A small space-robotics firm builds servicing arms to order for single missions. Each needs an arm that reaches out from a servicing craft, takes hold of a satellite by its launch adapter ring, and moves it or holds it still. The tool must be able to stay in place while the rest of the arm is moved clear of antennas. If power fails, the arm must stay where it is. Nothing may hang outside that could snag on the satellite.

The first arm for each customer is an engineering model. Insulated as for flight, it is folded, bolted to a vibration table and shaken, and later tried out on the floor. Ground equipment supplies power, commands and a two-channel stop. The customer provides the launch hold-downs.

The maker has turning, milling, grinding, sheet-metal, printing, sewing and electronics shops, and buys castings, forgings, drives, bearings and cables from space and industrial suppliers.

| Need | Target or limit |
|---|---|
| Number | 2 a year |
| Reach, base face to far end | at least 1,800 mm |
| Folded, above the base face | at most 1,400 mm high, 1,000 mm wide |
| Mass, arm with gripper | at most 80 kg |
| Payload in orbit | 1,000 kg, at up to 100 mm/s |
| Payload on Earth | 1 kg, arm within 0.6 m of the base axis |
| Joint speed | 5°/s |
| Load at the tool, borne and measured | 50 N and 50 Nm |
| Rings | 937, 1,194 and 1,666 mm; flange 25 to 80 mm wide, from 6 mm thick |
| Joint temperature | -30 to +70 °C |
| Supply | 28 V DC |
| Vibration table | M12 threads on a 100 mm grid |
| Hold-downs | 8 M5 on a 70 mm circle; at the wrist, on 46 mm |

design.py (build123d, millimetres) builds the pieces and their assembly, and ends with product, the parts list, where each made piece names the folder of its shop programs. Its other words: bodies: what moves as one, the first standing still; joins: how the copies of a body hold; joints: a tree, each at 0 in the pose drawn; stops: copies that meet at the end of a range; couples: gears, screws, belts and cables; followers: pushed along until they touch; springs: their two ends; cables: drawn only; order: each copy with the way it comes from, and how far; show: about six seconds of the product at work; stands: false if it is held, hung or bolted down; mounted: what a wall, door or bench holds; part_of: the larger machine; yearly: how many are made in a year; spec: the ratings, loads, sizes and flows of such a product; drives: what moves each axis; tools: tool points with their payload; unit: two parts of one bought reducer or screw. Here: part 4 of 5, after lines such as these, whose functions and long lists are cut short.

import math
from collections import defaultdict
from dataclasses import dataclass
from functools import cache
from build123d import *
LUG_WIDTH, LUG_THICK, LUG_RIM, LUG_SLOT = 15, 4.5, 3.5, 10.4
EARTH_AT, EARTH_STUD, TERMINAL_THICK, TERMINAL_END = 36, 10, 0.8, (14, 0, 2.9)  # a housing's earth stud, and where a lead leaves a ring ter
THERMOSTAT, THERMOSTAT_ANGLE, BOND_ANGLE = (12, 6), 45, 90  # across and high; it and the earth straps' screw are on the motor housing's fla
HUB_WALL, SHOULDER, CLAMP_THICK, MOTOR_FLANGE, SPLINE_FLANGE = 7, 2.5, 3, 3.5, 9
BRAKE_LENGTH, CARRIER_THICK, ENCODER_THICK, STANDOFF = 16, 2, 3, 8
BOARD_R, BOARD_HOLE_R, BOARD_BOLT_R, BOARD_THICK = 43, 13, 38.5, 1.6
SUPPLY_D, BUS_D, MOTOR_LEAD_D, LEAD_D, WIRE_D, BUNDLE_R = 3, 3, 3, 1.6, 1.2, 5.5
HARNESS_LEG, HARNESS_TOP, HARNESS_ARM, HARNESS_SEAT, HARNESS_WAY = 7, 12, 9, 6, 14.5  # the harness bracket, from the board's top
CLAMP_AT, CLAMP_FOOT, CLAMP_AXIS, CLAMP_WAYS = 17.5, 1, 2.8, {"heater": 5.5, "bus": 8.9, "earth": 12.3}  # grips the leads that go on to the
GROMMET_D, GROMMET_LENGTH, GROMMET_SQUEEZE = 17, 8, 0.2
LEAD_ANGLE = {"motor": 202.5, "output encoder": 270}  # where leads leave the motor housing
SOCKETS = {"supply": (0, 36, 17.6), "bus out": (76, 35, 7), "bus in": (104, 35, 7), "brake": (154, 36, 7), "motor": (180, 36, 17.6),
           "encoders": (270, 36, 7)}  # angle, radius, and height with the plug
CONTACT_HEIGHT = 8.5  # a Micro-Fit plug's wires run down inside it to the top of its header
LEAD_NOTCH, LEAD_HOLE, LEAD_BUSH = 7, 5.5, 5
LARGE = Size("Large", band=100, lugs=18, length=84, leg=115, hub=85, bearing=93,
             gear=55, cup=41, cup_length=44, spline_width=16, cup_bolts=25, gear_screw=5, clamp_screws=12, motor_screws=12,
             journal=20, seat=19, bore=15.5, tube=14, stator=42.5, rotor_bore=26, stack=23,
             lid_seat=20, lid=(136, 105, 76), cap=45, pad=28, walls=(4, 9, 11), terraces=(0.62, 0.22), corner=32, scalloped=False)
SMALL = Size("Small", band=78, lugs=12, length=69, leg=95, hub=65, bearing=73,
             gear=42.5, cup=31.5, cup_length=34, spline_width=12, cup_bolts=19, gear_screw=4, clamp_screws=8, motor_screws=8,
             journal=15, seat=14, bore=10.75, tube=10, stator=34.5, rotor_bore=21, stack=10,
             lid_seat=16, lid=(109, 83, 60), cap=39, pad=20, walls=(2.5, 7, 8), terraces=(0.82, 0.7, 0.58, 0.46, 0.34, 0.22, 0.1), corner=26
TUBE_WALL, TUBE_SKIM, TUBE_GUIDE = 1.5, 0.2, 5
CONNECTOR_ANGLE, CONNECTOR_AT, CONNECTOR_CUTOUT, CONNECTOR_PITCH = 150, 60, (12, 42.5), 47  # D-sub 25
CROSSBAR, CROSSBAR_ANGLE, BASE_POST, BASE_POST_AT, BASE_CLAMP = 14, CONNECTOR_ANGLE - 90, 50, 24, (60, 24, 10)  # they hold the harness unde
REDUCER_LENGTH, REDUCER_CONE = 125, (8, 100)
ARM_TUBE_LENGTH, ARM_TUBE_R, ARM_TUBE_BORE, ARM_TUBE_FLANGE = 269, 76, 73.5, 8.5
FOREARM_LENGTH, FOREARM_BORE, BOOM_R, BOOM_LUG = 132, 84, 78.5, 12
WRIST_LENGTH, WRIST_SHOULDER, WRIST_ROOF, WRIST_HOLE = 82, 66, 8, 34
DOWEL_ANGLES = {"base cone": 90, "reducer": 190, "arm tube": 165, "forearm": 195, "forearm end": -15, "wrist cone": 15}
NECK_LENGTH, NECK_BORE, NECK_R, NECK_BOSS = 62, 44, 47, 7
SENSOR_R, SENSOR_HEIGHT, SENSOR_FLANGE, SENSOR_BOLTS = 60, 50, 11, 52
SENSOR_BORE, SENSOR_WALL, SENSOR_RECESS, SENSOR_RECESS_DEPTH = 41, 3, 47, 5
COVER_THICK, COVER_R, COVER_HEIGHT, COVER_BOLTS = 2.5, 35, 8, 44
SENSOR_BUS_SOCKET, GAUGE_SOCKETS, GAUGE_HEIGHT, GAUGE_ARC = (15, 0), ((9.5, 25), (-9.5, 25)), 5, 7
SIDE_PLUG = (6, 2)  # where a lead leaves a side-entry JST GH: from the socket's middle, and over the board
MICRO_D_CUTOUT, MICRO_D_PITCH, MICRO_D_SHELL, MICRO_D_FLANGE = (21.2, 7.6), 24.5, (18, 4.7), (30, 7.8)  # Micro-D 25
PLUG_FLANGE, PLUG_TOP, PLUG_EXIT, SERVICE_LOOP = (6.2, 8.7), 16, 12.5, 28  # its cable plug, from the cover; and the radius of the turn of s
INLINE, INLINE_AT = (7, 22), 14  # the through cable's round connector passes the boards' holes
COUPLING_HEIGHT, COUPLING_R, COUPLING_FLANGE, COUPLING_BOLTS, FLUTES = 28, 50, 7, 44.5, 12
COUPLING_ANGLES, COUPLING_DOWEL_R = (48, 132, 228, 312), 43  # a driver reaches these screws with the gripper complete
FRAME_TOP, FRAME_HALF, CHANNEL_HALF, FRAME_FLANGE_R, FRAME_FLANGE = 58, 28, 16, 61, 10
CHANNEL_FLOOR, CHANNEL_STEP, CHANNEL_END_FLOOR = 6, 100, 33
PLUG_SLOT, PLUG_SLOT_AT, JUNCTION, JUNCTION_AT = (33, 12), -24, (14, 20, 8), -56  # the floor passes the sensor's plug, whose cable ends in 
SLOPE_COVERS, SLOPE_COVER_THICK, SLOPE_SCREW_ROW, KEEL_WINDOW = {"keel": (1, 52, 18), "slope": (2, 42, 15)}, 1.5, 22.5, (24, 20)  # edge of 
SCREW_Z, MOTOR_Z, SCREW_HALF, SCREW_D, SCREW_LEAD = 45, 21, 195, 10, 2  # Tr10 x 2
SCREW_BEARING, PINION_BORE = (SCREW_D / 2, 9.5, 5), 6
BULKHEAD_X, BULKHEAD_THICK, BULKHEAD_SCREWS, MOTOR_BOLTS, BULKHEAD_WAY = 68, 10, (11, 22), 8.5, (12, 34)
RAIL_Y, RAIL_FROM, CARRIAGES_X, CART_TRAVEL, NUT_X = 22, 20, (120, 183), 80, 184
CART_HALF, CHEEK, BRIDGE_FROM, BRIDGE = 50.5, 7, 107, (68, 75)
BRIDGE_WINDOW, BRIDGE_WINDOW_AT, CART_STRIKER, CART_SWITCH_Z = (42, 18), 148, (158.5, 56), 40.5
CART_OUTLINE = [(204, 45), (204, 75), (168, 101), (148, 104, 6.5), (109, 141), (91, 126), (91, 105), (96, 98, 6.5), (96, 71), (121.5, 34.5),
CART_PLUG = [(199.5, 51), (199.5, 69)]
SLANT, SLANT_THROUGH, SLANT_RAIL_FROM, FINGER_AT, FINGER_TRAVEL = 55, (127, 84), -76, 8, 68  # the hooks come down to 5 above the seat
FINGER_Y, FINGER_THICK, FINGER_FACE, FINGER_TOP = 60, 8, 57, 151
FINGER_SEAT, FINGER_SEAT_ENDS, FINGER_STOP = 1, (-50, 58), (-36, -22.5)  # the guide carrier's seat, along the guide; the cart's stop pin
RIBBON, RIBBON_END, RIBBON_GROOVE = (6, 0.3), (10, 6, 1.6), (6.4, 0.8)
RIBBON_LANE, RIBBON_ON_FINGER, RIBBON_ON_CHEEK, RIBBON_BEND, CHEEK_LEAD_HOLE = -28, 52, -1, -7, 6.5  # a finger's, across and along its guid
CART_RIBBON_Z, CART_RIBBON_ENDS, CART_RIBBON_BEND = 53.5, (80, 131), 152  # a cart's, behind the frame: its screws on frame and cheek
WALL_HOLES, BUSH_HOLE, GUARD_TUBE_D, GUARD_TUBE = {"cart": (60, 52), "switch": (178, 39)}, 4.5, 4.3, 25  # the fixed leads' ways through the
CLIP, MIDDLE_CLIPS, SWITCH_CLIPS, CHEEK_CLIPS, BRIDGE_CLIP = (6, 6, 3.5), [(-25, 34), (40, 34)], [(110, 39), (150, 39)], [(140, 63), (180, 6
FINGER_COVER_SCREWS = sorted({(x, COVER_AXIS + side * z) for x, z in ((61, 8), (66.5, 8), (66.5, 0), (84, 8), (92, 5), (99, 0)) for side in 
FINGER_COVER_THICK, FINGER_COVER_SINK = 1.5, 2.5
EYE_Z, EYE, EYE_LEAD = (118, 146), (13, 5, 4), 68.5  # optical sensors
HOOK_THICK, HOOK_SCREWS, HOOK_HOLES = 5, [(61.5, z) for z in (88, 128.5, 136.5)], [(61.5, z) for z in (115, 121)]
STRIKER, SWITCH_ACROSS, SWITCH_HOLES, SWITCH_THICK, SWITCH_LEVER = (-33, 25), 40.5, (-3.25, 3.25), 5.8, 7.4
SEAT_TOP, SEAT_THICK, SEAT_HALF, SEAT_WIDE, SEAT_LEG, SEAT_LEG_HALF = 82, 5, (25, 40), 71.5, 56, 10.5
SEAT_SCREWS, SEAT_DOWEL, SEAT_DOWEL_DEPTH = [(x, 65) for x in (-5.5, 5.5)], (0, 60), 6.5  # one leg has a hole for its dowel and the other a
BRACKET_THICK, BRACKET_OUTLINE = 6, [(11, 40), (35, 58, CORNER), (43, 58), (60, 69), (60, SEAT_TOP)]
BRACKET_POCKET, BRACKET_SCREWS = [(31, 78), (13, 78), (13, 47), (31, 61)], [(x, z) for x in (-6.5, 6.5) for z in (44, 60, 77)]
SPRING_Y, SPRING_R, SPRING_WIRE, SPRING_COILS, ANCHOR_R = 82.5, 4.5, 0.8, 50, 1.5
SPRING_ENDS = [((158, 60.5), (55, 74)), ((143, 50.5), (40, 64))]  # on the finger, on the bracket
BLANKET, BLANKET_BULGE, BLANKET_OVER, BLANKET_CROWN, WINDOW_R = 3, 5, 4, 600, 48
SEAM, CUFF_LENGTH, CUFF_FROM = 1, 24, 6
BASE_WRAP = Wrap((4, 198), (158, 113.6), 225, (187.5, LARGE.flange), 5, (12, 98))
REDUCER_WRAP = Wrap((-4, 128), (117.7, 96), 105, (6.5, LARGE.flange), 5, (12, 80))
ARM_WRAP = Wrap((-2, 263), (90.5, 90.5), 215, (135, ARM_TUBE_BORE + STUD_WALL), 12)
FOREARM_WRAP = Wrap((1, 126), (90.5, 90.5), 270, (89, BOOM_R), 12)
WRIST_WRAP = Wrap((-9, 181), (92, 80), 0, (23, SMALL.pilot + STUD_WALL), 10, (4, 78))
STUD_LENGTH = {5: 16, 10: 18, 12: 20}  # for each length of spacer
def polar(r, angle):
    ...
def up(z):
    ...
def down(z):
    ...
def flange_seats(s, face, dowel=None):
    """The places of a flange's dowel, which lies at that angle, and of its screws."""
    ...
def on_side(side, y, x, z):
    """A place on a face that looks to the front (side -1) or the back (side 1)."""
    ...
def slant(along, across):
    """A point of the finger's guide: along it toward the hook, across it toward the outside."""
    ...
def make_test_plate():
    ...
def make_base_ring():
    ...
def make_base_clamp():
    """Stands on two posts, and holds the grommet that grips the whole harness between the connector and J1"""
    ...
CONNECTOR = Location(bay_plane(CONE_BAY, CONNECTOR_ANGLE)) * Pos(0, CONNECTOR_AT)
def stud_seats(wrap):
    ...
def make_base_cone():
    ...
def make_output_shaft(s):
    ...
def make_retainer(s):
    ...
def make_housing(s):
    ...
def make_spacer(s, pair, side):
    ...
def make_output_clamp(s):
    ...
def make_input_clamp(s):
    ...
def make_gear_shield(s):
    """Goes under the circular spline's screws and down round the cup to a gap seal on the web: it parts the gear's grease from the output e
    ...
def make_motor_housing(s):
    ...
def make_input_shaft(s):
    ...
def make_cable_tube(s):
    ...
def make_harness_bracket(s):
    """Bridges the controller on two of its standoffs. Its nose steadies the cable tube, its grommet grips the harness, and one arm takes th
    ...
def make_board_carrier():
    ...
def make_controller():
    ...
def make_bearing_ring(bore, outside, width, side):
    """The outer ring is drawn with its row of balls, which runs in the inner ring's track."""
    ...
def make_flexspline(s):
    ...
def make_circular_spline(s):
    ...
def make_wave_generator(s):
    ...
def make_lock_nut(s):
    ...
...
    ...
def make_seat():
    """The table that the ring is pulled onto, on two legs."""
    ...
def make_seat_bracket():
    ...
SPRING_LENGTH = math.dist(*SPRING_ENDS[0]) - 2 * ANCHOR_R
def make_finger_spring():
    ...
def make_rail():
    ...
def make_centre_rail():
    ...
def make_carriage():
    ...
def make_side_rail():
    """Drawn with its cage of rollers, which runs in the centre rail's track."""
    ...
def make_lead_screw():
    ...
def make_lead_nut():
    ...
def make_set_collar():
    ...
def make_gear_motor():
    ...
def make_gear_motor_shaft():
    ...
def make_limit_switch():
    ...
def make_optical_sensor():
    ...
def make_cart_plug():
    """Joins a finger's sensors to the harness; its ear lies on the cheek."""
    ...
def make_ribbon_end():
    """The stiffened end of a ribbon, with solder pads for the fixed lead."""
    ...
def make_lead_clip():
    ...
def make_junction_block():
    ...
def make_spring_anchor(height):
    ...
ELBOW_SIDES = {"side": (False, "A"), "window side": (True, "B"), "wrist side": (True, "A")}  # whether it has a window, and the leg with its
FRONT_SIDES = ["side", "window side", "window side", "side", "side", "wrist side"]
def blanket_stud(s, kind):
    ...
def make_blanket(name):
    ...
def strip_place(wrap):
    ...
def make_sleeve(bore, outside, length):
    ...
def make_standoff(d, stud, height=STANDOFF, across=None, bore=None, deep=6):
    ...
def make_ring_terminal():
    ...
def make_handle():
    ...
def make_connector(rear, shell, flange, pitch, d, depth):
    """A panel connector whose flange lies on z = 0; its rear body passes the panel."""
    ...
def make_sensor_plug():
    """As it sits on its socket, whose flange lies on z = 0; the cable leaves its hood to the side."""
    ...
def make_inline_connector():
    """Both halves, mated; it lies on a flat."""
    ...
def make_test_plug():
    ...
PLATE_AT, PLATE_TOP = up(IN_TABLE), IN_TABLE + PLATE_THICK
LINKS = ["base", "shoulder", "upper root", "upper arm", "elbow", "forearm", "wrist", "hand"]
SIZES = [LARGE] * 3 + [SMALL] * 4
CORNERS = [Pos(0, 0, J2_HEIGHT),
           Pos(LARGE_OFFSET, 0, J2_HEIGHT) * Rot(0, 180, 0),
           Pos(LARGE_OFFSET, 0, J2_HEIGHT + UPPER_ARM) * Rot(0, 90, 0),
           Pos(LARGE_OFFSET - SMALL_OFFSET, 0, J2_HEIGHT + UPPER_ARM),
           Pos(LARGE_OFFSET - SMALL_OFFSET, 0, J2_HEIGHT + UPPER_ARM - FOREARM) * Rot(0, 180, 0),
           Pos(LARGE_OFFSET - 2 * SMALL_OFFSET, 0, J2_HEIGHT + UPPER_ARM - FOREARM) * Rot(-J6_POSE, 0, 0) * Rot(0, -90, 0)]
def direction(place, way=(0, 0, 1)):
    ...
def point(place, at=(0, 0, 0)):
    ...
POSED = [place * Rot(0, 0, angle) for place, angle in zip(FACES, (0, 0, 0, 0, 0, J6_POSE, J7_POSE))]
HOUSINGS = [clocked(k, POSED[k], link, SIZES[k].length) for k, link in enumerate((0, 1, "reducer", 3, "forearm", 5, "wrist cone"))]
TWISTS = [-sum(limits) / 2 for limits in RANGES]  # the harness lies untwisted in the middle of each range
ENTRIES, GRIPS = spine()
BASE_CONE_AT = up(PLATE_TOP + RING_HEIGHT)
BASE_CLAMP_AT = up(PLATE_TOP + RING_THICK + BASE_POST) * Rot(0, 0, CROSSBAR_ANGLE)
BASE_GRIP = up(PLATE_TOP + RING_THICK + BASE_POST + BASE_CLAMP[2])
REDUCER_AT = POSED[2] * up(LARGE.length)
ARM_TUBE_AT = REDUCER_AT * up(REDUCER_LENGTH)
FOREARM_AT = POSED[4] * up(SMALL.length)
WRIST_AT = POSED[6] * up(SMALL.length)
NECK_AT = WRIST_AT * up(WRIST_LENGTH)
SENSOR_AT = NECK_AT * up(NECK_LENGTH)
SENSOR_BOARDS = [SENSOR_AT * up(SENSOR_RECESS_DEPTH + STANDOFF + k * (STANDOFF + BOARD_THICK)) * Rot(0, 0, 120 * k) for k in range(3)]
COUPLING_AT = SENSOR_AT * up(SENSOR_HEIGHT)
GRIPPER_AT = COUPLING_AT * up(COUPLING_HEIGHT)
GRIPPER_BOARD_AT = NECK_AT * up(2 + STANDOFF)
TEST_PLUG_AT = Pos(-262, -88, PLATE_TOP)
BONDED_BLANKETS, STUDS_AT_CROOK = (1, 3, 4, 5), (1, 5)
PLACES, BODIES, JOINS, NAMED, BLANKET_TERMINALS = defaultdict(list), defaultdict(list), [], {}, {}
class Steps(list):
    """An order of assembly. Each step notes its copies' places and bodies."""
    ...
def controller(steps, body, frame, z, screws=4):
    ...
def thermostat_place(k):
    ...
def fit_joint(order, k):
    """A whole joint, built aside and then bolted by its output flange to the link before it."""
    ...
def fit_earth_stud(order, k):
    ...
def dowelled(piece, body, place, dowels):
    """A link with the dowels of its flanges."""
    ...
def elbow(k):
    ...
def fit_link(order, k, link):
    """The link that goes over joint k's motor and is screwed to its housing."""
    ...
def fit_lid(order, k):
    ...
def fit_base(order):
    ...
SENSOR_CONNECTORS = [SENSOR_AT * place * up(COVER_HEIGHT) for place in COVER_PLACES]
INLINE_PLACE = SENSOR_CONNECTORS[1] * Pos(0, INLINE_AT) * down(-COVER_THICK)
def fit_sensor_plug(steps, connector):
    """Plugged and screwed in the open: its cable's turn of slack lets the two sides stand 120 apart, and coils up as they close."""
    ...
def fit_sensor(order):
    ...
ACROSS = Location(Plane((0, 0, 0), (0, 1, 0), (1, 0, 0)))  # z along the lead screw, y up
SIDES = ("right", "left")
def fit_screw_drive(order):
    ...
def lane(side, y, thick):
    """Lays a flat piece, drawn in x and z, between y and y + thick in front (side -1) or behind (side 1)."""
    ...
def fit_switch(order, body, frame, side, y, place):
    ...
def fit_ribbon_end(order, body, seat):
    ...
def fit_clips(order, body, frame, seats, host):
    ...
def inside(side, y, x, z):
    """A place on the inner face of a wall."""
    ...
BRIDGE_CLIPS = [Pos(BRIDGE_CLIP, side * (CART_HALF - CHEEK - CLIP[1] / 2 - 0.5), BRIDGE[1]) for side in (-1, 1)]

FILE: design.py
END_CLIP = Pos(CART_OUTLINE[0][0], 0, sum(BRIDGE) / 2) * ACROSS


def fit_frame_leads(order, frame):
    """What holds the fixed leads in the frame: to the motor, to the carts' switches in front, and to their ribbons behind."""
    JOINS.append([order.put("Junction block", "hand", GRIPPER_AT * Pos(JUNCTION_AT, 0, CHANNEL_FLOOR), direction(GRIPPER_AT), 55), frame, "glue"])
    fit_clips(order, "hand", GRIPPER_AT, [inside(side, CHANNEL_HALF, *p) for side in (-1, 1) for p in MIDDLE_CLIPS]
              + [half * inside(front, CHANNEL_HALF, *p) for half, front in zip(HALVES, FRONTS) for p in SWITCH_CLIPS], frame)
    for half, front in zip(HALVES, FRONTS):
        seats = [on_side(-front, CHANNEL_HALF, *WALL_HOLES["cart"]), on_side(front, CHANNEL_HALF, *WALL_HOLES["switch"])]
        JOINS.extend([name, frame, "press"] for name in order.screws("Cable bush", "hand", GRIPPER_AT * half, seats, 14))
        fit_ribbon_end(order, "hand", GRIPPER_AT * half * on_side(-front, FRAME_HALF, CART_RIBBON_ENDS[0], CART_RIBBON_Z))


def fit_cart(order, frame, front, body):
    steps = Steps()
    cart = steps.put("Cart", body, frame)
    bushes = [on_side(side, CART_HALF - CHEEK, *slant(CHEEK_LEAD_HOLE, RIBBON_LANE)) for side in (-1, 1)]
    JOINS.extend([name, cart, "press"] for name in steps.screws("Lead bush", body, frame, bushes, 10))
    fit_ribbon_end(steps, body, frame * inside(-front, CART_HALF - CHEEK, CART_RIBBON_ENDS[1], CART_RIBBON_Z))
    fit_clips(steps, body, frame, [inside(-front, CART_HALF - CHEEK, *p) for p in CHEEK_CLIPS] + BRIDGE_CLIPS + [END_CLIP], cart)
    order.group(body, steps, direction(frame), 70)
    return cart


def fit_finger(order, frame, cart, cart_body, side, body):
    out, steps, lean = direction(frame, (0, side, 0)), Steps(), Rot(0, 0, side * (SLANT - 180))
    on_rail = lambda along: frame * on_side(side, CART_HALF, *slant(along, 0)) * lean
    order.put("Finger rail", cart_body, on_rail(SLANT_RAIL_FROM), out, 20)
    order.screws("Screw M3x8", cart_body, on_rail(SLANT_RAIL_FROM), [Pos(x, 0, 3) for x in SLANT_RAIL_HOLES], 14)
    order.put("Finger carriage", body, [on_rail(FINGER_AT) * half for half in HALVES], direction(on_rail(0), (1, 0, 0)), 100)
    carrier = on_rail(FINGER_AT) * HALVES[side < 0]
    order.put("Guide carrier", body, carrier, out, 15)
    stop, = order.pins("Pin 3x14", cart_body, frame, [on_side(side, CART_HALF - SHORT_PIN_IN, *slant(*FINGER_STOP))], cart)
    fit_ribbon_end(order, cart_body, frame * on_side(side, CART_HALF - RIBBON_GROOVE[1], *slant(RIBBON_ON_CHEEK, RIBBON_LANE)) * lean)
    fit_switch(order, cart_body, frame, side, CART_HALF, FINGER_SWITCH)
    order.put("Cart plug", cart_body, frame * on_side(side, CART_HALF, CART_PLUG[0][0], 60), out, 25)
    order.screws("Screw M2.5x6", cart_body, frame, [on_side(side, CART_HALF + 3, *p) for p in CART_PLUG])
    face, floor = FINGER_Y + FINGER_THICK, FINGER_Y + FINGER_THICK - FINGER_COVER_SINK
    finger = steps.put("Finger" if side < 0 else "Finger mirrored", body, frame * lane(side, FINGER_Y, 0))
    for z in EYE_Z:
        JOINS.append([steps.put("Optical sensor", body, frame * on_side(side, floor - EYE[2], FINGER_FACE, z), out, 10), finger, "glue"])
    steps.put("Finger cover", body, frame * lane(side, floor, FINGER_COVER_THICK), out, 10)
    steps.screws("Screw M2x5", body, frame, [on_side(side, floor + FINGER_COVER_THICK, *p) for p in FINGER_COVER_SCREWS])
    hook = steps.put("Hook", body, frame * lane(side, FINGER_Y - HOOK_THICK, HOOK_THICK), direction(frame, (0, -side, 0)), 10)
    steps.screws("Screw M3x10", body, frame, [on_side(side, FINGER_Y - HOOK_THICK, *p) * down(0) for p in HOOK_SCREWS])
    fit_ribbon_end(steps, body, frame * on_side(side, FINGER_Y + RIBBON_GROOVE[1], *slant(RIBBON_ON_FINGER, RIBBON_LANE)) * lean * down(0))
    pins = steps.pins("Pin 3x14", body, frame, [on_side(side, FINGER_Y + SHORT_PIN_IN, *p) * down(0) for p in FINGER_PINS], finger)
    steps.screws("Finger anchor", body, frame, [on_side(side, face, *ends[0]) for ends in SPRING_ENDS], 8)
    order.group(body, steps, out, 30)
    order.screws("Screw M4x10", body, frame, [on_side(side, face - 4, *p) for p in FINGER_SCREWS], 16)
    order.screws("Set screw M3x4", body, carrier, GIB_SEATS)
    NAMED[body] = {"on": cart_body, "frame": frame, "side": side, "hook": hook, "stops": [[pin, stop] for pin in pins[:2]], "springs": []}


FINGERS = [f"{side} {row} finger" for side, rows in zip(SIDES, (("front", "back"), ("back", "front"))) for row in rows]


def fit_gripper(arm):
    """The coupling stays on the sensor. The gripper is built aside, and goes on and off whole with one plug and four screws."""
    rear, order = direction(GRIPPER_AT), Steps()
    coupling = arm.put("Tool coupling", "hand", COUPLING_AT, rear, 25)
    arm.screws("Screw M5x16", "hand", COUPLING_AT, sensor_seats(up(COUPLING_FLANGE), 30), 40)
    arm.pins("Pin 4x12", "hand", COUPLING_AT, tool_dowels(COUPLING_DOWEL_R, COUPLING_HEIGHT - 7), coupling)
    host = order.put("Gripper frame", "hand", GRIPPER_AT)
    order.pins("Pin 3x16", "hand", GRIPPER_AT, [half * Pos(*SEAT_DOWEL) for half in HALVES], host)
    order.screws("Screw M3x6", "hand", GRIPPER_AT, flange_screws())
    fit_frame_leads(order, host)
    fit_screw_drive(order)
    for k, (side, half, front) in enumerate(zip(SIDES, HALVES, FRONTS)):
        frame, body = GRIPPER_AT * half, f"{side} cart"
        for kind, piece in (("keel", f"{side.title()} keel cover"), ("slope", "Slope cover")):
            order.put(piece, "hand", frame * slope(kind), direction(frame * slope(kind)), 10)
            order.screws("Screw M2x5", "hand", frame * slope(kind), slope_screws(kind, SLOPE_COVER_THICK))
        order.put("Cart rail", "hand", [frame * Pos(RAIL_FROM, way * RAIL_Y, FRAME_TOP) for way in (-1, 1)], rear, 15)
        order.screws("Screw M3x8", "hand", frame, [Pos(RAIL_FROM + x, way * RAIL_Y, FRAME_TOP + 3) for x in RAIL_HOLES for way in (-1, 1)], 14)
        outward = direction(frame, (1, 0, 0))
        inner, outer = (order.put("Cart carriage", body, [frame * Pos(x, way * RAIL_Y, FRAME_TOP) for way in (-1, 1)], outward, 95) for x in CARRIAGES_X)
        stops = order.pins("Pin 3x16", "hand", frame, [Pos(x, -RAIL_Y, FRAME_TOP + PIN_OUT - 16) for x in CART_STOPS], host)
        NAMED[body] = {"stops": [list(pair) for pair in zip((outer, inner), stops)]}
        fit_switch(order, "hand", frame, front, FRAME_HALF, CART_SWITCH)
        cart = fit_cart(order, frame, front, body)
        order.screws("Screw M3x10", body, frame, [Pos(*p, BRIDGE[1]) for p in CART_SCREWS])
        order.screws("Screw M4x16", body, frame, [Pos(NUT_X + x, 0, BRIDGE[1]) for x in NUT_SCREWS])
        order.pins("Pin 3x20", body, frame, [on_side(front, CART_HALF - 0.5 - 20, *CART_STRIKER)], cart)
        for way, finger in zip((-1, 1), FINGERS[2 * k:]):
            fit_finger(order, frame, cart, body, way, finger)
    order.put("Seat", "hand", GRIPPER_AT, rear, 150)
    for half in HALVES:
        frame = GRIPPER_AT * half
        order.screws("Screw M3x16", "hand", frame, [Pos(*p) * down(0) for p in SEAT_SCREWS])
        order.put("Seat bracket", "hand", frame * lane(-1, SEAT_WIDE, 0), direction(frame, (0, -1, 0)), 20)
        order.screws("Screw M3x8", "hand", frame, [on_side(-1, SEAT_WIDE + BRACKET_THICK - 3, *p) for p in BRACKET_SCREWS], 14)
        order.screws("Bracket anchor", "hand", frame, [on_side(-1, SEAT_WIDE + BRACKET_THICK, way * x, z) for _, (x, z) in SPRING_ENDS for way in (-1, 1)], 8)
    for finger in FINGERS:
        frame, side = NAMED[finger]["frame"], NAMED[finger]["side"]
        for ends in SPRING_ENDS:
            a, b = (Vector(x, side * SPRING_Y, z) for x, z in ends)
            at = frame * Location(Plane(b, (0, 1, 0), a - b)) * up(ANCHOR_R)
            spring = order.put("Finger spring", "hand", at, direction(frame, (0, side, 0)), 15)
            NAMED[finger]["springs"].append({"copy": spring, "from": ["hand", point(at)], "to": [finger, point(at, (0, 0, SPRING_LENGTH))]})
    fit_sensor_plug(arm, SENSOR_CONNECTORS[1])
    arm.group("gripper", order, rear, 40)
    arm.screws("Screw M5x20", "hand", GRIPPER_AT, coupling_seats(FRAME_FLANGE), 100)


def fit_wrap(order, piece, body, frame, wrap, closure=None):
    seats = stud_seats(wrap)
    order.screws(f"Blanket spacer {wrap.spacer}", body, frame, seats, 20)
    blanket = order.copies(piece, body, frame)
    order.append({"put": blanket, "in_place": "wound"})
    if closure:
        JOINS.append([order.put(closure, body, frame * strip_place(wrap), direction(frame * strip_place(wrap)), 5), blanket[0], "sew"])
    order.screws(f"Blanket stud M4x{STUD_LENGTH[wrap.spacer]}", body, frame, [seat * up(wrap.spacer + BLANKET) for seat in seats])
    return blanket[0]


def fit_blankets(order):
    fit_wrap(order, "Base blanket", "base", BASE_CONE_AT, BASE_WRAP, "Base closure")
    arm = fit_wrap(order, "Upper arm blanket", "upper arm", ARM_TUBE_AT, ARM_WRAP, "Upper arm closure")
    fit_wrap(order, "Reducer blanket", "upper arm", REDUCER_AT, REDUCER_WRAP, "Reducer closure")
    forearm = fit_wrap(order, "Forearm blanket", "forearm", FOREARM_AT, FOREARM_WRAP)
    fit_wrap(order, "Wrist blanket", "hand", WRIST_AT, WRIST_WRAP, "Wrist closure")
    for body, frame, end, under in (("upper arm", ARM_TUBE_AT, ARM_TUBE_LENGTH, arm), ("forearm", FOREARM_AT, FOREARM_LENGTH, forearm)):
        cuff = order.copies("Blanket cuff", body, frame * up(end - CUFF_FROM - CUFF_LENGTH))
        order.append({"put": cuff, "in_place": "wound"})
        JOINS.append([cuff[0], under, "sew"])
    for k, corner in enumerate(CORNERS):
        s, link, sides = SIZES[k + 1], LINKS[k + 1], []
        for at, kind in ((corner, FRONT_SIDES[k]), (corner * SWAP_LEGS, "side")):
            sides.append(order.put(f"{s.name} blanket {kind}", link, at, direction(at, (0, -1, 0)), 130))
            seat = at * on_side(-1, s.flange + BLANKET, *blanket_stud(s, kind))
            if len(sides) == 1 and k in BONDED_BLANKETS:
                BLANKET_TERMINALS[k] = seat * Rot(0, 0, 0 if k == 3 or ELBOW_SIDES[kind][1] == "B" else -90) * up(-TERMINAL_THICK)  # drawn into the cloth
                order.put("Ring terminal", link, BLANKET_TERMINALS[k], direction(seat), 10)
            order.screws("Blanket stud M4x8", link, seat, [up(0)])
        cap = order.put(f"{s.name} blanket cap", link, corner, direction(corner, tuple(OUTWARD)), 20)
        # The three are sewn at the bench, and one seam closes on the arm with hook and loop
        JOINS.extend([[sides[0], sides[1], "sew"], [cap, sides[0], "sew"], [cap, sides[1], "sew"]])

def fit_arm(order):
    dowel = lambda s, face, name: flange_seats(s, face, DOWEL_ANGLES[name])[0]
    screws = lambda face, name: flange_seats(SMALL, face, DOWEL_ANGLES[name])[1]
    wrist = dowelled("Wrist cone", "hand", WRIST_AT, [dowel(SMALL, down(0), "wrist cone")])
    for k in (0, 1):
        fit_joint(order, k)
        fit_link(order, k, elbow(k))
    fit_joint(order, 2)
    fit_link(order, 2, dowelled("Reducer", "upper arm", REDUCER_AT, [dowel(LARGE, down(0), "reducer"), dowel(SMALL, up(REDUCER_LENGTH), "arm tube")]))
    order.put("Arm tube", "upper arm", ARM_TUBE_AT, direction(ARM_TUBE_AT), 10)
    order.screws_from_side("Screw M5x16", "upper arm", ARM_TUBE_AT, screws(up(ARM_TUBE_FLANGE), "arm tube"), 25)
    order.group("elbow on the arm tube", elbow(2), direction(ARM_TUBE_AT), 10)
    order.screws_from_side("Screw M5x16", "upper arm", ARM_TUBE_AT, screws(down(ARM_TUBE_LENGTH - ARM_TUBE_FLANGE), "arm tube"), 25)
    fit_joint(order, 3)
    fit_link(order, 3, elbow(3))
    fit_joint(order, 4)
    fit_link(order, 4, dowelled("Forearm", "forearm", FOREARM_AT, [dowel(SMALL, down(0), "forearm")]))
    order.group("elbow on the forearm", elbow(4), direction(FOREARM_AT), 10)
    order.screws_from_side("Screw M5x12", "forearm", FOREARM_AT, screws(down(FOREARM_LENGTH - LUG_THICK), "forearm end"), 20)
    fit_joint(order, 5)
    fit_link(order, 5, elbow(5))
    fit_joint(order, 6)
    controller(wrist, "hand", NECK_AT, 2)
    neck = wrist.put("Wrist neck", "hand", NECK_AT, direction(NECK_AT), 30)
    wrist.screws("Screw M5x16", "hand", WRIST_AT, sensor_seats(down(WRIST_LENGTH - WRIST_ROOF)), 95)
    wrist.pins("Pin 4x12", "hand", NECK_AT, sensor_dowels(up(NECK_LENGTH - 7)), neck)
    fit_link(order, 6, wrist)
    for k in range(6):
        fit_lid(order, k)
    for k in range(7):
        fit_earth_stud(order, k)


ORDER = Steps()
fit_base(ORDER)
fit_arm(ORDER)
fit_sensor(ORDER)
fit_gripper(ORDER)
fit_blankets(ORDER)


def placed(name, piece):
    return [place * piece for place in PLACES[name]]


# ================================================================ harness

def station(body, frame, at=(0, 0, 0), heading=(0, 0, 1)):
    return [body, point(frame, at), direction(frame, tuple(Vector(heading).normalized()))]


def cable(d, finish, through):
    return {"d": d, "finish": finish, "through": through}


BOOMS = {3: REDUCER_LENGTH + ARM_TUBE_LENGTH - 60, 5: FOREARM_LENGTH - 50}  # the straight run from the grommet before to the elbow of J4 and J6


def bundle(first, last, place):
    """One cable's way from below joint first to the grommet of joint last. It is gripped once a joint, and twists all the way from the grommet or clamp before:
    180 degrees each way over 240 mm or more. That takes 0.6 mm of length, which its bend in the elbow gives."""
    points = []
    for k in range(first, last + 1):
        s, boom = SIZES[k], BOOMS.get(k, 0)
        to_face, tube = boom + s.leg + 50, s.board_at + BOARD_THICK + HARNESS_TOP - GROMMET_LENGTH
        way = [(LINKS[k], GRIPS[k - 1], z, z) for z in (boom / 2, boom) if boom] + [(LINKS[k], ENTRIES[k], z, to_face + z) for z in (-30, 5)]
        points += [station(body, frame * Rot(0, 0, TWISTS[k] * run / (to_face + tube)), (*place, z)) for body, frame, z, run in way]
        points += [station(LINKS[k + 1], GRIPS[k], (*place, z)) for z in (-GROMMET_LENGTH, 0)]
    return points


def into_socket(body, board, name, shift=0):
    angle, r, height = SOCKETS[name]
    levels = [height] + [CONTACT_HEIGHT] * (height > CONTACT_HEIGHT)
    return [station(body, board * Rot(0, 0, angle), (r, shift, BOARD_THICK + z), (0, 0, -1)) for z in levels]


def over_to_socket(body, board, name):
    angle, r, height = SOCKETS[name]
    return [station(body, board * Rot(0, 0, angle), (r / 2 + 2, 0, max(height + 11, 24)), (1, 0, 0)), *into_socket(body, board, name)]


def backward(points):
    return [[body, at, [-v for v in heading]] for body, at, heading in points[::-1]]


BOARDS = [(LINKS[k + 1], HOUSINGS[k] * up(SIZES[k].board_at)) for k in range(7)] + [("hand", GRIPPER_BOARD_AT)]


def base_pin(y):
    return station("base", BASE_CONE_AT * CONNECTOR, (0, y, -10), (0, 0, -1))


def through_base_clamp(place):
    """Down from the connector's side, and up through the grommet in the base."""
    (x, y), inward = place, polar(-1, CONNECTOR_ANGLE)
    return [station("base", BASE_GRIP, (x - 26 * inward[0], y - 26 * inward[1], -38), (*inward, 0))] + [station("base", BASE_GRIP, (x, y, z)) for z in (-BASE_CLAMP[2] - 2, 0)]


def through_lead_clamp(k, lead):
    """Across the harness bracket's arm, and up toward the next joint: the twist of that joint starts here."""
    body, clamp, x = LINKS[k + 1], NAMED[k]["clamp"], CLAMP_WAYS[lead]
    return [station(body, clamp, (x, y, CLAMP_AXIS), (0, -1, 0)) for y in (HARNESS_ARM / 2, -HARNESS_ARM / 2)] + [station(body, clamp, (x - 12, -17, CLAMP_AXIS + 7), (-1, 0, 0.6))]


def beside_motor(k, angle, more=0):
    """Up from the motor housing's flange to the controller's level."""
    s = SIZES[k]
    return [station(LINKS[k + 1], HOUSINGS[k] * Rot(0, 0, angle), (s.motor + 8 + more, 0, z)) for z in (s.motor_to, s.board_at + 4)]


def over_board(k, angle):
    """From the grommet outward, and down beside the motor."""
    body, frame = BOARDS[k][0], BOARDS[k][1] * Rot(0, 0, angle)
    return [station(body, frame, (16, 0, 25), (1, 0, 0)), station(body, frame, (36, 0, 9.5), (1, 0, -0.4))] + backward(beside_motor(k, angle))


def out_of_barrel(body, terminal):
    return [station(body, terminal, TERMINAL_END, (1, 0, 0))]


def arm_cables():
    """A supply pair from the base connector to each controller. The bus, the survival heaters' pair and the earth strap go from link to link:
    each leaves through a lead clamp, crosses the next joint, and arrives through that joint's grommet."""
    cables = []
    for k, (body, board) in enumerate(BOARDS):
        place, neck = BUNDLE[k], [station("hand", board, (0, 0, 5))] * (k == 7)
        cables.append(cable(SUPPLY_D, "white plastic", [base_pin(3.5 * k - 17.5)] + through_base_clamp(place) + bundle(0, min(k, 6), place)
                            + [station("hand", board, (5, 0, 5))] * (k == 7) + over_to_socket(body, board, "supply")))
        start = backward(into_socket(*BOARDS[k - 1], "bus out")) + through_lead_clamp(k - 1, "bus") if k else [base_pin(10.5)] + through_base_clamp((0, 0))
        cables.append(cable(BUS_D, "blue plastic", start + bundle(k, min(k, 6), (0, 0)) + neck + over_to_socket(body, board, "bus in")))
    arriving, leaving = NAMED["base"]["straps"]
    cables.append(cable(LEAD_D, "green plastic", [base_pin(17.5)] + backward(out_of_barrel("base", arriving))))
    heater = [base_pin(14)] + through_base_clamp(HEATER_PLACE)
    earth = out_of_barrel("base", leaving) + [station("base", BASE_CLAMP_AT, (BASE_POST_AT - 6, 38, -6), (-0.5, 0, -1))] + through_base_clamp(EARTH_PLACE)
    for k in range(7):
        body, tags = LINKS[k + 1], [[station(LINKS[k + 1], thermostat_place(k), (0, y, THERMOSTAT[1]))] for y in (-2.5, 2.5)]
        cables.append(cable(SUPPLY_D, "orange plastic", heater + bundle(k, k, HEATER_PLACE) + over_board(k, THERMOSTAT_ANGLE - 15) + backward(tags[0])))
        cables.append(cable(SUPPLY_D, "green plastic", earth + bundle(k, k, EARTH_PLACE) + over_board(k, BOND_ANGLE + 32) + backward(out_of_barrel(body, NAMED[k]["straps"][0]))))
        if k < 6:
            heater = tags[1] + beside_motor(k, THERMOSTAT_ANGLE + 12) + through_lead_clamp(k, "heater")
            earth = out_of_barrel(body, NAMED[k]["straps"][1]) + beside_motor(k, BOND_ANGLE - 25) + through_lead_clamp(k, "earth")
    return cables


def joint_leads(k):
    """Motor, brake, heater with its thermistor, and both encoders, to the joint's own controller; and the thermostat to the heater's survival element."""
    s, (body, board) = SIZES[k], BOARDS[k]
    outward, rise, beside = (1, 0, 0), (0, 0, 1), s.motor + 8
    frame, z = HOUSINGS[k] * Rot(0, 0, LEAD_ANGLE["motor"]), s.motor_to - LEAD_NOTCH / 2
    leads = [cable(MOTOR_LEAD_D, "red plastic", [station(body, frame, (s.stator - 2, 0, z), outward), station(body, frame, (beside, 0, z + 12)),
                                                 station(body, frame, (BOARD_R + 4, 1, s.board_at), (-0.4, 0, 1)),
                                                 station(body, frame, (BOARD_BOLT_R - 1, 3, s.board_at + 18)), *into_socket(body, board, "motor")])]
    for socket, shift, colour, angle, r, z, heading in (("brake", 3, "red", 172, s.motor, s.motor_to + 8, outward),
                                                        ("brake", 1, "red", 164, s.waist + 0.4, s.length + 9, outward),
                                                        ("brake", -1, "black", 156, s.waist + 0.4, s.length + 9, outward),
                                                        ("brake", -3, "red", 148, s.waist + 0.4, s.length + 9, outward),
                                                        ("encoders", 2, "black", LEAD_ANGLE["output encoder"], sum(s.track) / 2, s.length - MOTOR_FLANGE, rise),
                                                        ("encoders", -2, "black", 258, BOARD_R, s.encoder_at + ENCODER_THICK / 2, outward)):
        frame, clear = HOUSINGS[k] * Rot(0, 0, angle), max(beside, r * (heading == rise))
        leads.append(cable(LEAD_D, f"{colour} plastic", [station(body, frame, (r, 0, z), heading), station(body, frame, (clear, 0, z + 12)),
                                                         station(body, frame, (beside, 0, s.board_at + 8)), *into_socket(body, board, socket, shift)]))
    survival = [station(body, thermostat_place(k), (x, 0, THERMOSTAT[1] / 2), (-1, 0, 0)) for x in (-THERMOSTAT[0] / 2, 0.4 - THERMOSTAT[0])]
    return leads + [cable(LEAD_D, "orange plastic", survival)]


def coil(frame, r, z, start, end):
    """A turn of slack about the hand's axis, anticlockwise from one angle to another."""
    count = round((end - start) / 60)
    return [station("hand", frame * Rot(0, 0, start + (end - start) * k / count), (r, 0, z), (0, 1, 0)) for k in range(count + 1)]


def into_plug(connector, side, x=0):
    return [station("hand", connector, (x, side * MICRO_D_FLANGE[1] / 2, PLUG_EXIT), (0, -side, 0))]


def sensor_cables():
    """The gripper's wires pass through, with a turn of slack on the top board. Each board has a lead from the lower connector, and reads the gauges on both sides of one window."""
    (lower, upper), down_z, gauge = SENSOR_CONNECTORS, (0, 0, -1), SENSOR_BORE + SENSOR_WALL + 0.4
    mouth, plug, level = SIDE_PLUG[0], BOARD_THICK + SIDE_PLUG[1], SENSOR_RECESS_DEPTH - COVER_HEIGHT - PLUG_EXIT
    cables = [cable(SUPPLY_D, "white plastic", backward(into_socket(*BOARDS[7], name)) + coil(SENSOR_AT, SERVICE_LOOP + 4 * k, level, start, 420) + into_plug(lower, -1, x))
              for k, (name, start, x) in enumerate((("bus out", 120, 5), ("motor", 210, 0), ("encoders", 270, -5)))]
    (d, length), slack = INLINE, SENSOR_RECESS_DEPTH + 3 * (STANDOFF + BOARD_THICK) + 7
    cables.append(cable(4, "white plastic", [station("hand", lower, (0, 0, -5), down_z), station("hand", SENSOR_AT, (0, 0, slack - 6))] + coil(SENSOR_AT, 24, slack, 120, 360)
                        + [station("hand", INLINE_PLACE, (length / 2, 0, d / 2), (-1, 0, 0))]))
    cables.append(cable(4, "white plastic", [station("hand", INLINE_PLACE, (-length / 2, 0, d / 2), (-1, 0, 0)), station("hand", upper, (-16, 4, -7.5), (0.5, -1, 0)),
                                             station("hand", upper, (-6, 0, -5), (1, 0, 1))]))
    for k, (board, x) in enumerate(zip(SENSOR_BOARDS, (7, -5, 4))):
        first, strut = SENSOR_BOARDS[0] * Rot(0, 0, 120 * k), SENSOR_AT * Rot(0, 0, 120 * k)
        rising = [station("hand", frame, (3.2, 0, -1)) for frame in ([first, board] if k else [board])]
        cables.append(cable(WIRE_D, "white plastic", [station("hand", lower, (x, 0, -5), down_z), *rising, station("hand", board, (SENSOR_BUS_SOCKET[0] - mouth, 0, plug), (1, 0, 0))]))
        for side, (x, y) in zip((-1, 1), GAUGE_SOCKETS):
            cables.append(cable(WIRE_D, "black plastic", [station("hand", strut * Rot(0, 0, 60 + 30 * side), (gauge, 0, SENSOR_HEIGHT / 2), (1, -2 * side, 0)),
                                                          station("hand", board * Rot(0, 0, 60 + 3 * side), (gauge - 1, 0, plug), (-1, 0, 0)),
                                                          station("hand", board, (x + 6, y + mouth + 4.5, plug), (-1, 0, 0)), station("hand", board, (x, y + mouth, plug), (0, -1, 0))]))
    return cables


def through_clips(body, frame, seats):
    return [station(body, frame * seat, (0, 0, LEAD_D / 2), (1, 0, 0)) for seat in seats]


def through_wall(frame, side, hole):
    return [station("hand", frame * on_side(side, y, *WALL_HOLES[hole])) for y in (CHANNEL_HALF - 0.5, FRAME_HALF + 0.5)]


def ribbon(lane_of):
    """Its middle and its edges."""
    return [cable(RIBBON[1], "#c8781e plastic", lane_of(side * (RIBBON[0] - RIBBON[1]) / 2)) for side in (-1, 0, 1)]


def cart_cables(frame, front, cart, sign):
    """From the junction block: a clipped wire to the cart's switch, in a tube where it passes the gears; and a clipped lead to the cart's ribbon,
    which rolls between the frame's back and the cheek, and goes on to the plugs of both cheeks."""
    back, cheek, end, right, left = -front, CART_HALF - CHEEK, RIBBON_END[0] / 2, (1, 0, 0), (-1, 0, 0)
    (fixed, moving), plug, z = CART_RIBBON_ENDS, CART_PLUG[0][0] + 8, CART_RIBBON_Z
    start = lambda side: [station("hand", GRIPPER_AT, (JUNCTION_AT + 3 * sign, 7 * side, CHANNEL_FLOOR + JUNCTION[2]))] + through_clips(
        "hand", GRIPPER_AT, [inside(side, CHANNEL_HALF, *p) for p in MIDDLE_CLIPS if sign > 0])
    tube = [station("hand", frame, (x, front * BULKHEAD_WAY[0], BULKHEAD_WAY[1]), right) for x in (BULKHEAD_X - 1, BULKHEAD_X + GUARD_TUBE)]
    switch = station("hand", frame * lane(front, FRAME_HALF, SWITCH_THICK) * CART_SWITCH, (0, 0, SWITCH_THICK / 2), (0, 1, 0))
    return [cable(WIRE_D, "black plastic", start(-1) + tube + through_clips("hand", frame, [inside(front, CHANNEL_HALF, *p) for p in SWITCH_CLIPS])
                  + [station("hand", frame, (WALL_HOLES["switch"][0] - 4, front * (CHANNEL_HALF - 3.5), WALL_HOLES["switch"][1]), right)] + through_wall(frame, front, "switch") + [switch]),
            cable(LEAD_D, "black plastic", start(1) + [station("hand", frame, (WALL_HOLES["cart"][0], back * (CHANNEL_HALF - 4), WALL_HOLES["cart"][1] - 6))]
                  + through_wall(frame, back, "cart") + [station("hand", frame, (fixed - end, back * (FRAME_HALF + LEAD_D), z), right)]),
            *ribbon(lambda edge: [station("hand", frame, (x, back * (FRAME_HALF + RIBBON[1]), z + edge), right) for x in (fixed + end, CART_RIBBON_BEND)]
                    + [station(cart, frame, (x, back * (cheek - RIBBON[1]), z + edge), left) for x in (CART_RIBBON_BEND, moving + end)]),
            cable(LEAD_D, "black plastic", [station(cart, frame, (moving - end, back * (cheek - 1), z), left), station(cart, frame, (moving - end - 4, back * (cheek - 1), z + 5))]
                  + through_clips(cart, frame, [inside(back, cheek, *p) for p in CHEEK_CLIPS])
                  + [station(cart, frame, (plug - 5, back * (cheek - 3), CHEEK_CLIPS[1][1]), right), station(cart, frame, (plug, back * cheek, CHEEK_CLIPS[1][1]), (0, back, 0))]),
            cable(LEAD_D, "black plastic", [station(cart, frame, (plug, -cheek, sum(BRIDGE) / 2), (0, 1, 0)), *through_clips(cart, frame, [END_CLIP]),
                                            station(cart, frame, (plug, cheek, sum(BRIDGE) / 2), (0, 1, 0))])]


def finger_cables(finger):
    """The two sensors' wires are bonded to the finger. Its ribbon rolls in grooves of finger and cheek, beside the guide, and a clipped lead goes on to the cheek's plug."""
    frame, side, cart = (NAMED[finger][key] for key in ("frame", "side", "on"))
    end, plug, inward, rising = RIBBON_END[0] / 2, CART_PLUG[0][0] + 8, (0, -side, 0), tuple(-v for v in DOWN_SLANT)
    in_lane = lambda body, y, along, heading, edge=0: station(body, frame * on_side(side, y, *slant(along, RIBBON_LANE + edge)))[:2] + [direction(frame, heading)]
    eye, sunk = FINGER_Y + FINGER_THICK - FINGER_COVER_SINK - EYE[2], RIBBON_GROOVE[1] - RIBBON[1]
    cables = [cable(WIRE_D, "black plastic", [station(finger, frame, (EYE_LEAD, side * eye, z), inward), station(finger, frame, (EYE_LEAD + 1, side * (FINGER_Y - 0.8), z - 1.5), (0, 0, -1)),
                                              in_lane(finger, FINGER_Y - 0.8, RIBBON_ON_FINGER + end, DOWN_SLANT, 1.4 * k - 0.7)]) for k, z in enumerate(EYE_Z)]
    cables += ribbon(lambda edge: [in_lane(finger, FINGER_Y + sunk, along, DOWN_SLANT, edge) for along in (RIBBON_ON_FINGER - end, RIBBON_BEND)]
                     + [in_lane(cart, CART_HALF - sunk, along, rising, edge) for along in (RIBBON_BEND, RIBBON_ON_CHEEK - end)])
    cables.append(cable(LEAD_D, "black plastic", [in_lane(cart, CART_HALF + 0.2, RIBBON_ON_CHEEK + end, rising)]
                        + [in_lane(cart, y, CHEEK_LEAD_HOLE, inward) for y in (CART_HALF - 1, CART_HALF - CHEEK)]
                        + [station(cart, frame, (BRIDGE_FROM - 5, side * (CART_HALF - CHEEK - 1.5), BRIDGE[1] + 1), (1, 0, 0)), *through_clips(cart, frame, [BRIDGE_CLIPS[side > 0]]),
                           station(cart, frame, (plug - 6, side * (CART_HALF - CHEEK - 1.5), BRIDGE[1] + 2.5), (1, 0, 0)), station(cart, frame, (plug, side * (CART_HALF - 5), 74), (0, 0, -1))]))
    switch = frame * lane(side, CART_HALF, SWITCH_THICK) * FINGER_SWITCH
    return cables + [cable(WIRE_D, "black plastic", [station(cart, switch, (-6.4, 3, SWITCH_THICK / 2), (-1, 0, 0)), station(cart, frame, (plug, side * (CART_HALF + 1), 74), (0, 0, -1))])]


def gripper_cables():
    """From the sensor's upper plug, with a turn of slack in the coupling, to the junction block; and from there to the motor, the carts and the fingers."""
    block, level = JUNCTION_AT + JUNCTION[0] / 2, CHANNEL_FLOOR + JUNCTION[2] / 2
    cables = [cable(4, "white plastic", backward(into_plug(SENSOR_CONNECTORS[1], 1)) + coil(SENSOR_CONNECTORS[1], SERVICE_LOOP, PLUG_EXIT, 150, 390)
                    + coil(SENSOR_CONNECTORS[1], SERVICE_LOOP, PLUG_EXIT + 5, 450, 490)
                    + [station("hand", GRIPPER_AT, (PLUG_SLOT_AT - 3, 0, CHANNEL_FLOOR / 2), (-0.3, 0, 1)), station("hand", GRIPPER_AT, (block, 0, level), (-1, 0, 0))]),
              cable(2.5, "red plastic", [station("hand", GRIPPER_AT, (block, -6, level + 1), (1, 0, 0)), station("hand", GRIPPER_AT, (BULKHEAD_X - 75, 0, MOTOR_Z), (1, 0, 0))])]
    for half, front, side, sign in zip(HALVES, FRONTS, SIDES, (1, -1)):
        cables += cart_cables(GRIPPER_AT * half, front, f"{side} cart", sign)
    return cables + [lead for finger in FINGERS for lead in finger_cables(finger)]


def loose_lead(body, finish, points, d=1.3):
    """A lead outside the arm, through the given points."""
    points = [Vector(p) for p in points]
    return cable(d, finish, [station(body, up(0), tuple(p), b - a) for a, p, b in zip(points[:1] + points, points, points[1:] + points[-1:])])


# Bonding leads, each on one link. From a ring terminal they run by angle, radius and height about a joint, to a blanket's terminal or a screw of the link's flange.
# None hangs loose: they go straight to the screw over their stud, or are glued down in the housing's groove with silicone, or stitched to a blanket.
EARTHS = [NAMED[k]["earth"] for k in range(7)]
BONDS = [(1, EARTHS[0], 0, [(170, 105.5, 74)], None),
         (2, EARTHS[1], 1, [(-1, 107, 62), (14, 102, 60), (30, 102, 60), (46, 102, 60), (62, 102, 60), (76, 113, 62)], BLANKET_TERMINALS[1]),
         (3, EARTHS[2], 2, [(10, 105.5, 74)], None),
         (4, EARTHS[3], 3, [(195, 83.5, 59)], None),
         (4, BLANKET_TERMINALS[3], 3, [(56.5, 112.2, 114), (67.9, 101, 84), (75, 97.5, 66), (75, 91, 56), (75, 83.5, 59)], None),
         (5, EARTHS[4], 4, [(15, 83.5, 59)], None),
         (5, BLANKET_TERMINALS[4], 4, [(-74, 99, 188), (-60, 98.5, 170), (-56, 95.5, 145), (-56, 95.5, 85), (-66, 94, 66), (-72, 90, 52), (-75, 83.5, 59)], None),
         (6, EARTHS[5], 5, [(3, 92, 56), (-12, 83, 48), (-27, 80, 45), (-42, 80, 45), (-57, 80, 45), (-73, 91, 47)], BLANKET_TERMINALS[5]),
         (7, EARTHS[6], 6, [(195, 83.5, 59)], None)]
TEST_LEAD = [(-140, 82, 70), (-165, 150, 45), (-175, 178, 22), (-250, 180, 2), (-312, 134, 2), (-324, 37, 2), (-298, -53, 2), (-262, -118, 2), (-211, -163, 2), (-146, -189, 2),
             (-120, -175, 2), (-142, -140, 2), (-190, -103, 2)]
EARTH_LEAD = [(147, 85, 18.7), (185, 140, 18), (240, 172, 14), (347, 178, 6), (385, 150, 4), (374, 150, 1.5)]


def outside_leads():
    on_plate = lambda points, shift=0: [(x + shift, y + shift, PLATE_TOP + z) for x, y, z in points]
    barrel = lambda terminal: [point(terminal * Pos(x, 0), TERMINAL_END) for x in (0, 5)] if terminal else []
    leads = [loose_lead(LINKS[link], "green plastic", barrel(start) + [point(POSED[k], (*polar(r, angle), z)) for angle, r, z in run] + barrel(end)[::-1])
             for link, start, k, run, end in BONDS]
    leads += [loose_lead("base", colour, [point(BASE_CONE_AT * CONNECTOR, (0, shift, 7))] + on_plate(TEST_LEAD, shift) + [point(TEST_PLUG_AT, (24, shift, 6))])
              for colour, shift in (("green plastic", -2), ("black plastic", 0), ("orange plastic", 2))]
    return leads + [loose_lead("base", "#b5b82a plastic", on_plate(EARTH_LEAD), 3)]


if __name__ == "__main__":
    assembly = Compound(children=[
        *placed("Test plate", make_test_plate()),  # Test plate
        *placed("Handle", make_handle()),  # Handle
        *placed("Base ring", make_base_ring()),  # Base ring
        *placed("Base cone", make_base_cone()),  # Base cone
        *placed("Base connector", make_connector((41.3, 10.7), (38.5, 8.5), (53, 12.5), CONNECTOR_PITCH, 3, 10)),  # Base connector
        *placed("Base jackpost", make_standoff(3, 6, 5, 4.75, 2.85)),  # Base jackpost
        *placed("Large output shaft", make_output_shaft(LARGE)),  # Large output shaft
        *placed("Large retainer", make_retainer(LARGE)),  # Large retainer
        *placed("Large housing", make_housing(LARGE)),  # Large housing
        *placed("Large output clamp", make_output_clamp(LARGE)),  # Large output clamp
        *placed("Large input clamp", make_input_clamp(LARGE)),  # Large input clamp
        *placed("Large motor housing", make_motor_housing(LARGE)),  # Large motor housing
        *placed("Large gear shield", make_gear_shield(LARGE)),  # Large gear shield
        *placed("Large input shaft", make_input_shaft(LARGE)),  # Large input shaft
        *placed("Large cable tube", make_cable_tube(LARGE)),  # Large cable tube
        *placed("Large elbow", make_elbow(LARGE)),  # Large elbow
        *placed("Large lid", make_lid(LARGE)),  # Large lid
        *placed("Large flexspline", make_flexspline(LARGE)),  # Large flexspline
        *placed("Large circular spline", make_circular_spline(LARGE)),  # Large circular spline
        *placed("Large wave generator", make_wave_generator(LARGE)),  # Large wave generator
        *placed("Large lock nut", make_lock_nut(LARGE)),  # Large lock nut
        *placed("Large stator", make_stator(LARGE)),  # Large stator
        *placed("Large rotor", make_rotor(LARGE)),  # Large rotor
        *placed("Large brake", make_brake(LARGE)),  # Large brake
        *placed("Large brake disc", make_brake_disc(LARGE)),  # Large brake disc
        *placed("Large output encoder", make_output_encoder(LARGE)),  # Large output encoder
        *placed("Large output encoder ring", make_output_encoder_ring(LARGE)),  # Large output encoder ring
        *placed("Large input encoder", make_input_encoder(LARGE)),  # Large input encoder
        *placed("Large input encoder ring", make_input_encoder_ring(LARGE)),  # Large input encoder ring
        *placed("Large heater", make_heater(LARGE)),  # Large heater
        *placed("Large harness bush", make_harness_bush(LARGE.tube - TUBE_WALL)),  # Large harness bush
        *placed("Large harness bracket", make_harness_bracket(LARGE)),  # Large harness bracket
        *placed("Large output inner spacer", make_spacer(LARGE, "output", "inner")),  # Large output inner spacer
        *placed("Large output outer spacer", make_spacer(LARGE, "output", "outer")),  # Large output outer spacer
        *placed("Large output bearing inner ring", make_bearing_ring(*LARGE.output_bearing, "inner")),  # Large output bearing inner ring
        *placed("Large output bearing outer ring", make_bearing_ring(*LARGE.output_bearing, "outer")),  # Large output bearing outer ring
        *placed("Large input inner spacer", make_spacer(LARGE, "input", "inner")),  # Large input inner spacer
        *placed("Large input outer spacer", make_spacer(LARGE, "input", "outer")),  # Large input outer spacer
        *placed("Large input bearing inner ring", make_bearing_ring(*LARGE.input_bearing, "inner")),  # Large input bearing inner ring
        *placed("Large input bearing outer ring", make_bearing_ring(*LARGE.input_bearing, "outer")),  # Large input bearing outer ring
        *placed("Small output shaft", make_output_shaft(SMALL)),  # Small output shaft
        *placed("Small retainer", make_retainer(SMALL)),  # Small retainer
        *placed("Small housing", make_housing(SMALL)),  # Small housing
        *placed("Small output clamp", make_output_clamp(SMALL)),  # Small output clamp
        *placed("Small input clamp", make_input_clamp(SMALL)),  # Small input clamp
        *placed("Small motor housing", make_motor_housing(SMALL)),  # Small motor housing
        *placed("Small gear shield", make_gear_shield(SMALL)),  # Small gear shield
        *placed("Small input shaft", make_input_shaft(SMALL)),  # Small input shaft
        *placed("Small cable tube", make_cable_tube(SMALL)),  # Small cable tube
        *placed("Small elbow", make_elbow(SMALL)),  # Small elbow
        *placed("Small lid", make_lid(SMALL)),  # Small lid
        *placed("Small flexspline", make_flexspline(SMALL)),  # Small flexspline
        *placed("Small circular spline", make_circular_spline(SMALL)),  # Small circular spline
        *placed("Small wave generator", make_wave_generator(SMALL)),  # Small wave generator
        *placed("Small lock nut", make_lock_nut(SMALL)),  # Small lock nut
        *placed("Small stator", make_stator(SMALL)),  # Small stator
        *placed("Small rotor", make_rotor(SMALL)),  # Small rotor
        *placed("Small brake", make_brake(SMALL)),  # Small brake
        *placed("Small brake disc", make_brake_disc(SMALL)),  # Small brake disc
        *placed("Small output encoder", make_output_encoder(SMALL)),  # Small output encoder
        *placed("Small output encoder ring", make_output_encoder_ring(SMALL)),  # Small output encoder ring
        *placed("Small input encoder", make_input_encoder(SMALL)),  # Small input encoder
        *placed("Small input encoder ring", make_input_encoder_ring(SMALL)),  # Small input encoder ring
        *placed("Small heater", make_heater(SMALL)),  # Small heater
        *placed("Small harness bush", make_harness_bush(SMALL.tube - TUBE_WALL)),  # Small harness bush
        *placed("Small harness bracket", make_harness_bracket(SMALL)),  # Small harness bracket
        *placed("Small output inner spacer", make_spacer(SMALL, "output", "inner")),  # Small output inner spacer
        *placed("Small output outer spacer", make_spacer(SMALL, "output", "outer")),  # Small output outer spacer
        *placed("Small output bearing inner ring", make_bearing_ring(*SMALL.output_bearing, "inner")),  # Small output bearing inner ring
        *placed("Small output bearing outer ring", make_bearing_ring(*SMALL.output_bearing, "outer")),  # Small output bearing outer ring
        *placed("Small input inner spacer", make_spacer(SMALL, "input", "inner")),  # Small input inner spacer
        *placed("Small input outer spacer", make_spacer(SMALL, "input", "outer")),  # Small input outer spacer
        *placed("Small input bearing inner ring", make_bearing_ring(*SMALL.input_bearing, "inner")),  # Small input bearing inner ring
        *placed("Small input bearing outer ring", make_bearing_ring(*SMALL.input_bearing, "outer")),  # Small input bearing outer ring
        *placed("Tool roll brake", make_brake(SMALL)),  # Tool roll brake

        *placed("Tool roll brake disc", make_brake_disc(SMALL)),  # Tool roll brake disc
        *placed("Thermostat", make_thermostat()),  # Thermostat
        *placed("Lead clamp", make_lead_clamp()),  # Lead clamp
        *placed("Base clamp", make_base_clamp()),  # Base clamp
        *placed("Base post", make_standoff(4, 8, BASE_POST, 8, deep=8)),  # Base post
        *placed("Harness grommet", make_harness_grommet()),  # Harness grommet
        *placed("Earth stud", make_standoff(4, 4.5, EARTH_STUD, 7)),  # Earth stud
        *placed("Ring terminal", make_ring_terminal()),  # Ring terminal
        *placed("Board carrier", make_board_carrier()),  # Board carrier
        *placed("Controller", make_controller()),  # Controller
        *placed("Reducer", make_reducer()),  # Reducer
        *placed("Arm tube", make_arm_tube()),  # Arm tube
        *placed("Forearm", make_forearm()),  # Forearm
        *placed("Wrist cone", make_wrist_cone()),  # Wrist cone
        *placed("Wrist neck", make_wrist_neck()),  # Wrist neck
        *placed("Sensor body", make_sensor_body()),  # Sensor body
        *placed("Sensor cover", make_sensor_cover()),  # Sensor cover
        *placed("Sensor board", make_sensor_board()),  # Sensor board
        *placed("Strain gauge", make_strain_gauge()),  # Strain gauge
        *placed("Tool coupling", make_tool_coupling()),  # Tool coupling
        *placed("Gripper frame", make_gripper_frame()),  # Gripper frame
        *placed("Bulkhead", make_bulkhead()),  # Bulkhead
        *placed("Lead bush", make_sleeve(3, LEAD_HOLE + 0.06, LEAD_BUSH)),  # Lead bush
        *placed("Cable bush", make_sleeve(3, BUSH_HOLE + 0.04, FRAME_HALF - CHANNEL_HALF)),  # Cable bush
        *placed("Guard tube", make_sleeve(3, GUARD_TUBE_D, GUARD_TUBE)),  # Guard tube
        *placed("Junction block", make_junction_block()),  # Junction block
        *placed("Lead clip", make_lead_clip()),  # Lead clip
        *placed("Ribbon end", make_ribbon_end()),  # Ribbon end
        *placed("Right keel cover", make_slope_cover("keel", window=True)),  # Right keel cover
        *placed("Left keel cover", make_slope_cover("keel")),  # Left keel cover
        *placed("Slope cover", make_slope_cover("slope")),  # Slope cover
        *placed("Guide carrier", make_guide_carrier()),  # Guide carrier
        *placed("Lead screw", make_lead_screw()),  # Lead screw
        *placed("Set collar", make_set_collar()),  # Set collar
        *placed("Gear motor", make_gear_motor()),  # Gear motor
        *placed("Gear motor shaft", make_gear_motor_shaft()),  # Gear motor shaft
        *placed("Cart", make_cart()),  # Cart
        *placed("Cart plug", make_cart_plug()),  # Cart plug
        *placed("Finger", make_finger()),  # Finger
        *placed("Finger mirrored", make_finger_mirrored()),  # Finger mirrored
        *placed("Finger cover", make_finger_cover()),  # Finger cover
        *placed("Hook", make_hook()),  # Hook
        *placed("Seat", make_seat()),  # Seat
        *placed("Seat bracket", make_seat_bracket()),  # Seat bracket
        *placed("Finger spring", make_finger_spring()),  # Finger spring
        *placed("Limit switch", make_limit_switch()),  # Limit switch
        *placed("Optical sensor", make_optical_sensor()),  # Optical sensor
        *placed("Test plug", make_test_plug()),  # Test plug
        *placed("Sensor connector", make_connector((20.3, 6.9), MICRO_D_SHELL, MICRO_D_FLANGE, MICRO_D_PITCH, 2, 5)),  # Sensor connector
        *placed("Sensor jackpost", make_standoff(2, 4, PLUG_FLANGE[0] - 1.5, 3.2)),  # Sensor jackpost
        *placed("Sensor plug", make_sensor_plug()),  # Sensor plug
        *placed("In-line connector", make_inline_connector()),  # In-line connector
        *placed("Pinion", make_gear(PINION_BORE)),  # Pinion
        *placed("Screw gear", make_gear(SCREW_D)),  # Screw gear
        *placed("Screw bearing inner ring", make_bearing_ring(*SCREW_BEARING, "inner")),  # Screw bearing inner ring
        *placed("Screw bearing outer ring", make_bearing_ring(*SCREW_BEARING, "outer")),  # Screw bearing outer ring
        *placed("Right-hand nut", make_lead_nut()),  # Right-hand nut
        *placed("Left-hand nut", make_lead_nut()),  # Left-hand nut
        *placed("Cart rail", make_rail()),  # Cart rail
        *placed("Cart carriage", make_carriage()),  # Cart carriage
        *placed("Finger rail", make_centre_rail()),  # Finger rail
        *placed("Finger carriage", make_side_rail()),  # Finger carriage
        *placed("Finger anchor", make_spring_anchor(SPRING_Y - FINGER_Y - FINGER_THICK)),  # Finger anchor
        *placed("Bracket anchor", make_spring_anchor(SPRING_Y - SEAT_WIDE - BRACKET_THICK)),  # Bracket anchor
        *placed("Base blanket", make_blanket("Base blanket")),  # Base blanket
        *placed("Reducer blanket", make_blanket("Reducer blanket")),  # Reducer blanket
        *placed("Upper arm blanket", make_blanket("Upper arm blanket")),  # Upper arm blanket
        *placed("Forearm blanket", make_blanket("Forearm blanket")),  # Forearm blanket
        *placed("Wrist blanket", make_blanket("Wrist blanket")),  # Wrist blanket
        *placed("Blanket cuff", make_blanket("Blanket cuff")),  # Blanket cuff
        *placed("Large blanket side", make_blanket("Large blanket side")),  # Large blanket side
        *placed("Large blanket window side", make_blanket("Large blanket window side")),  # Large blanket window side
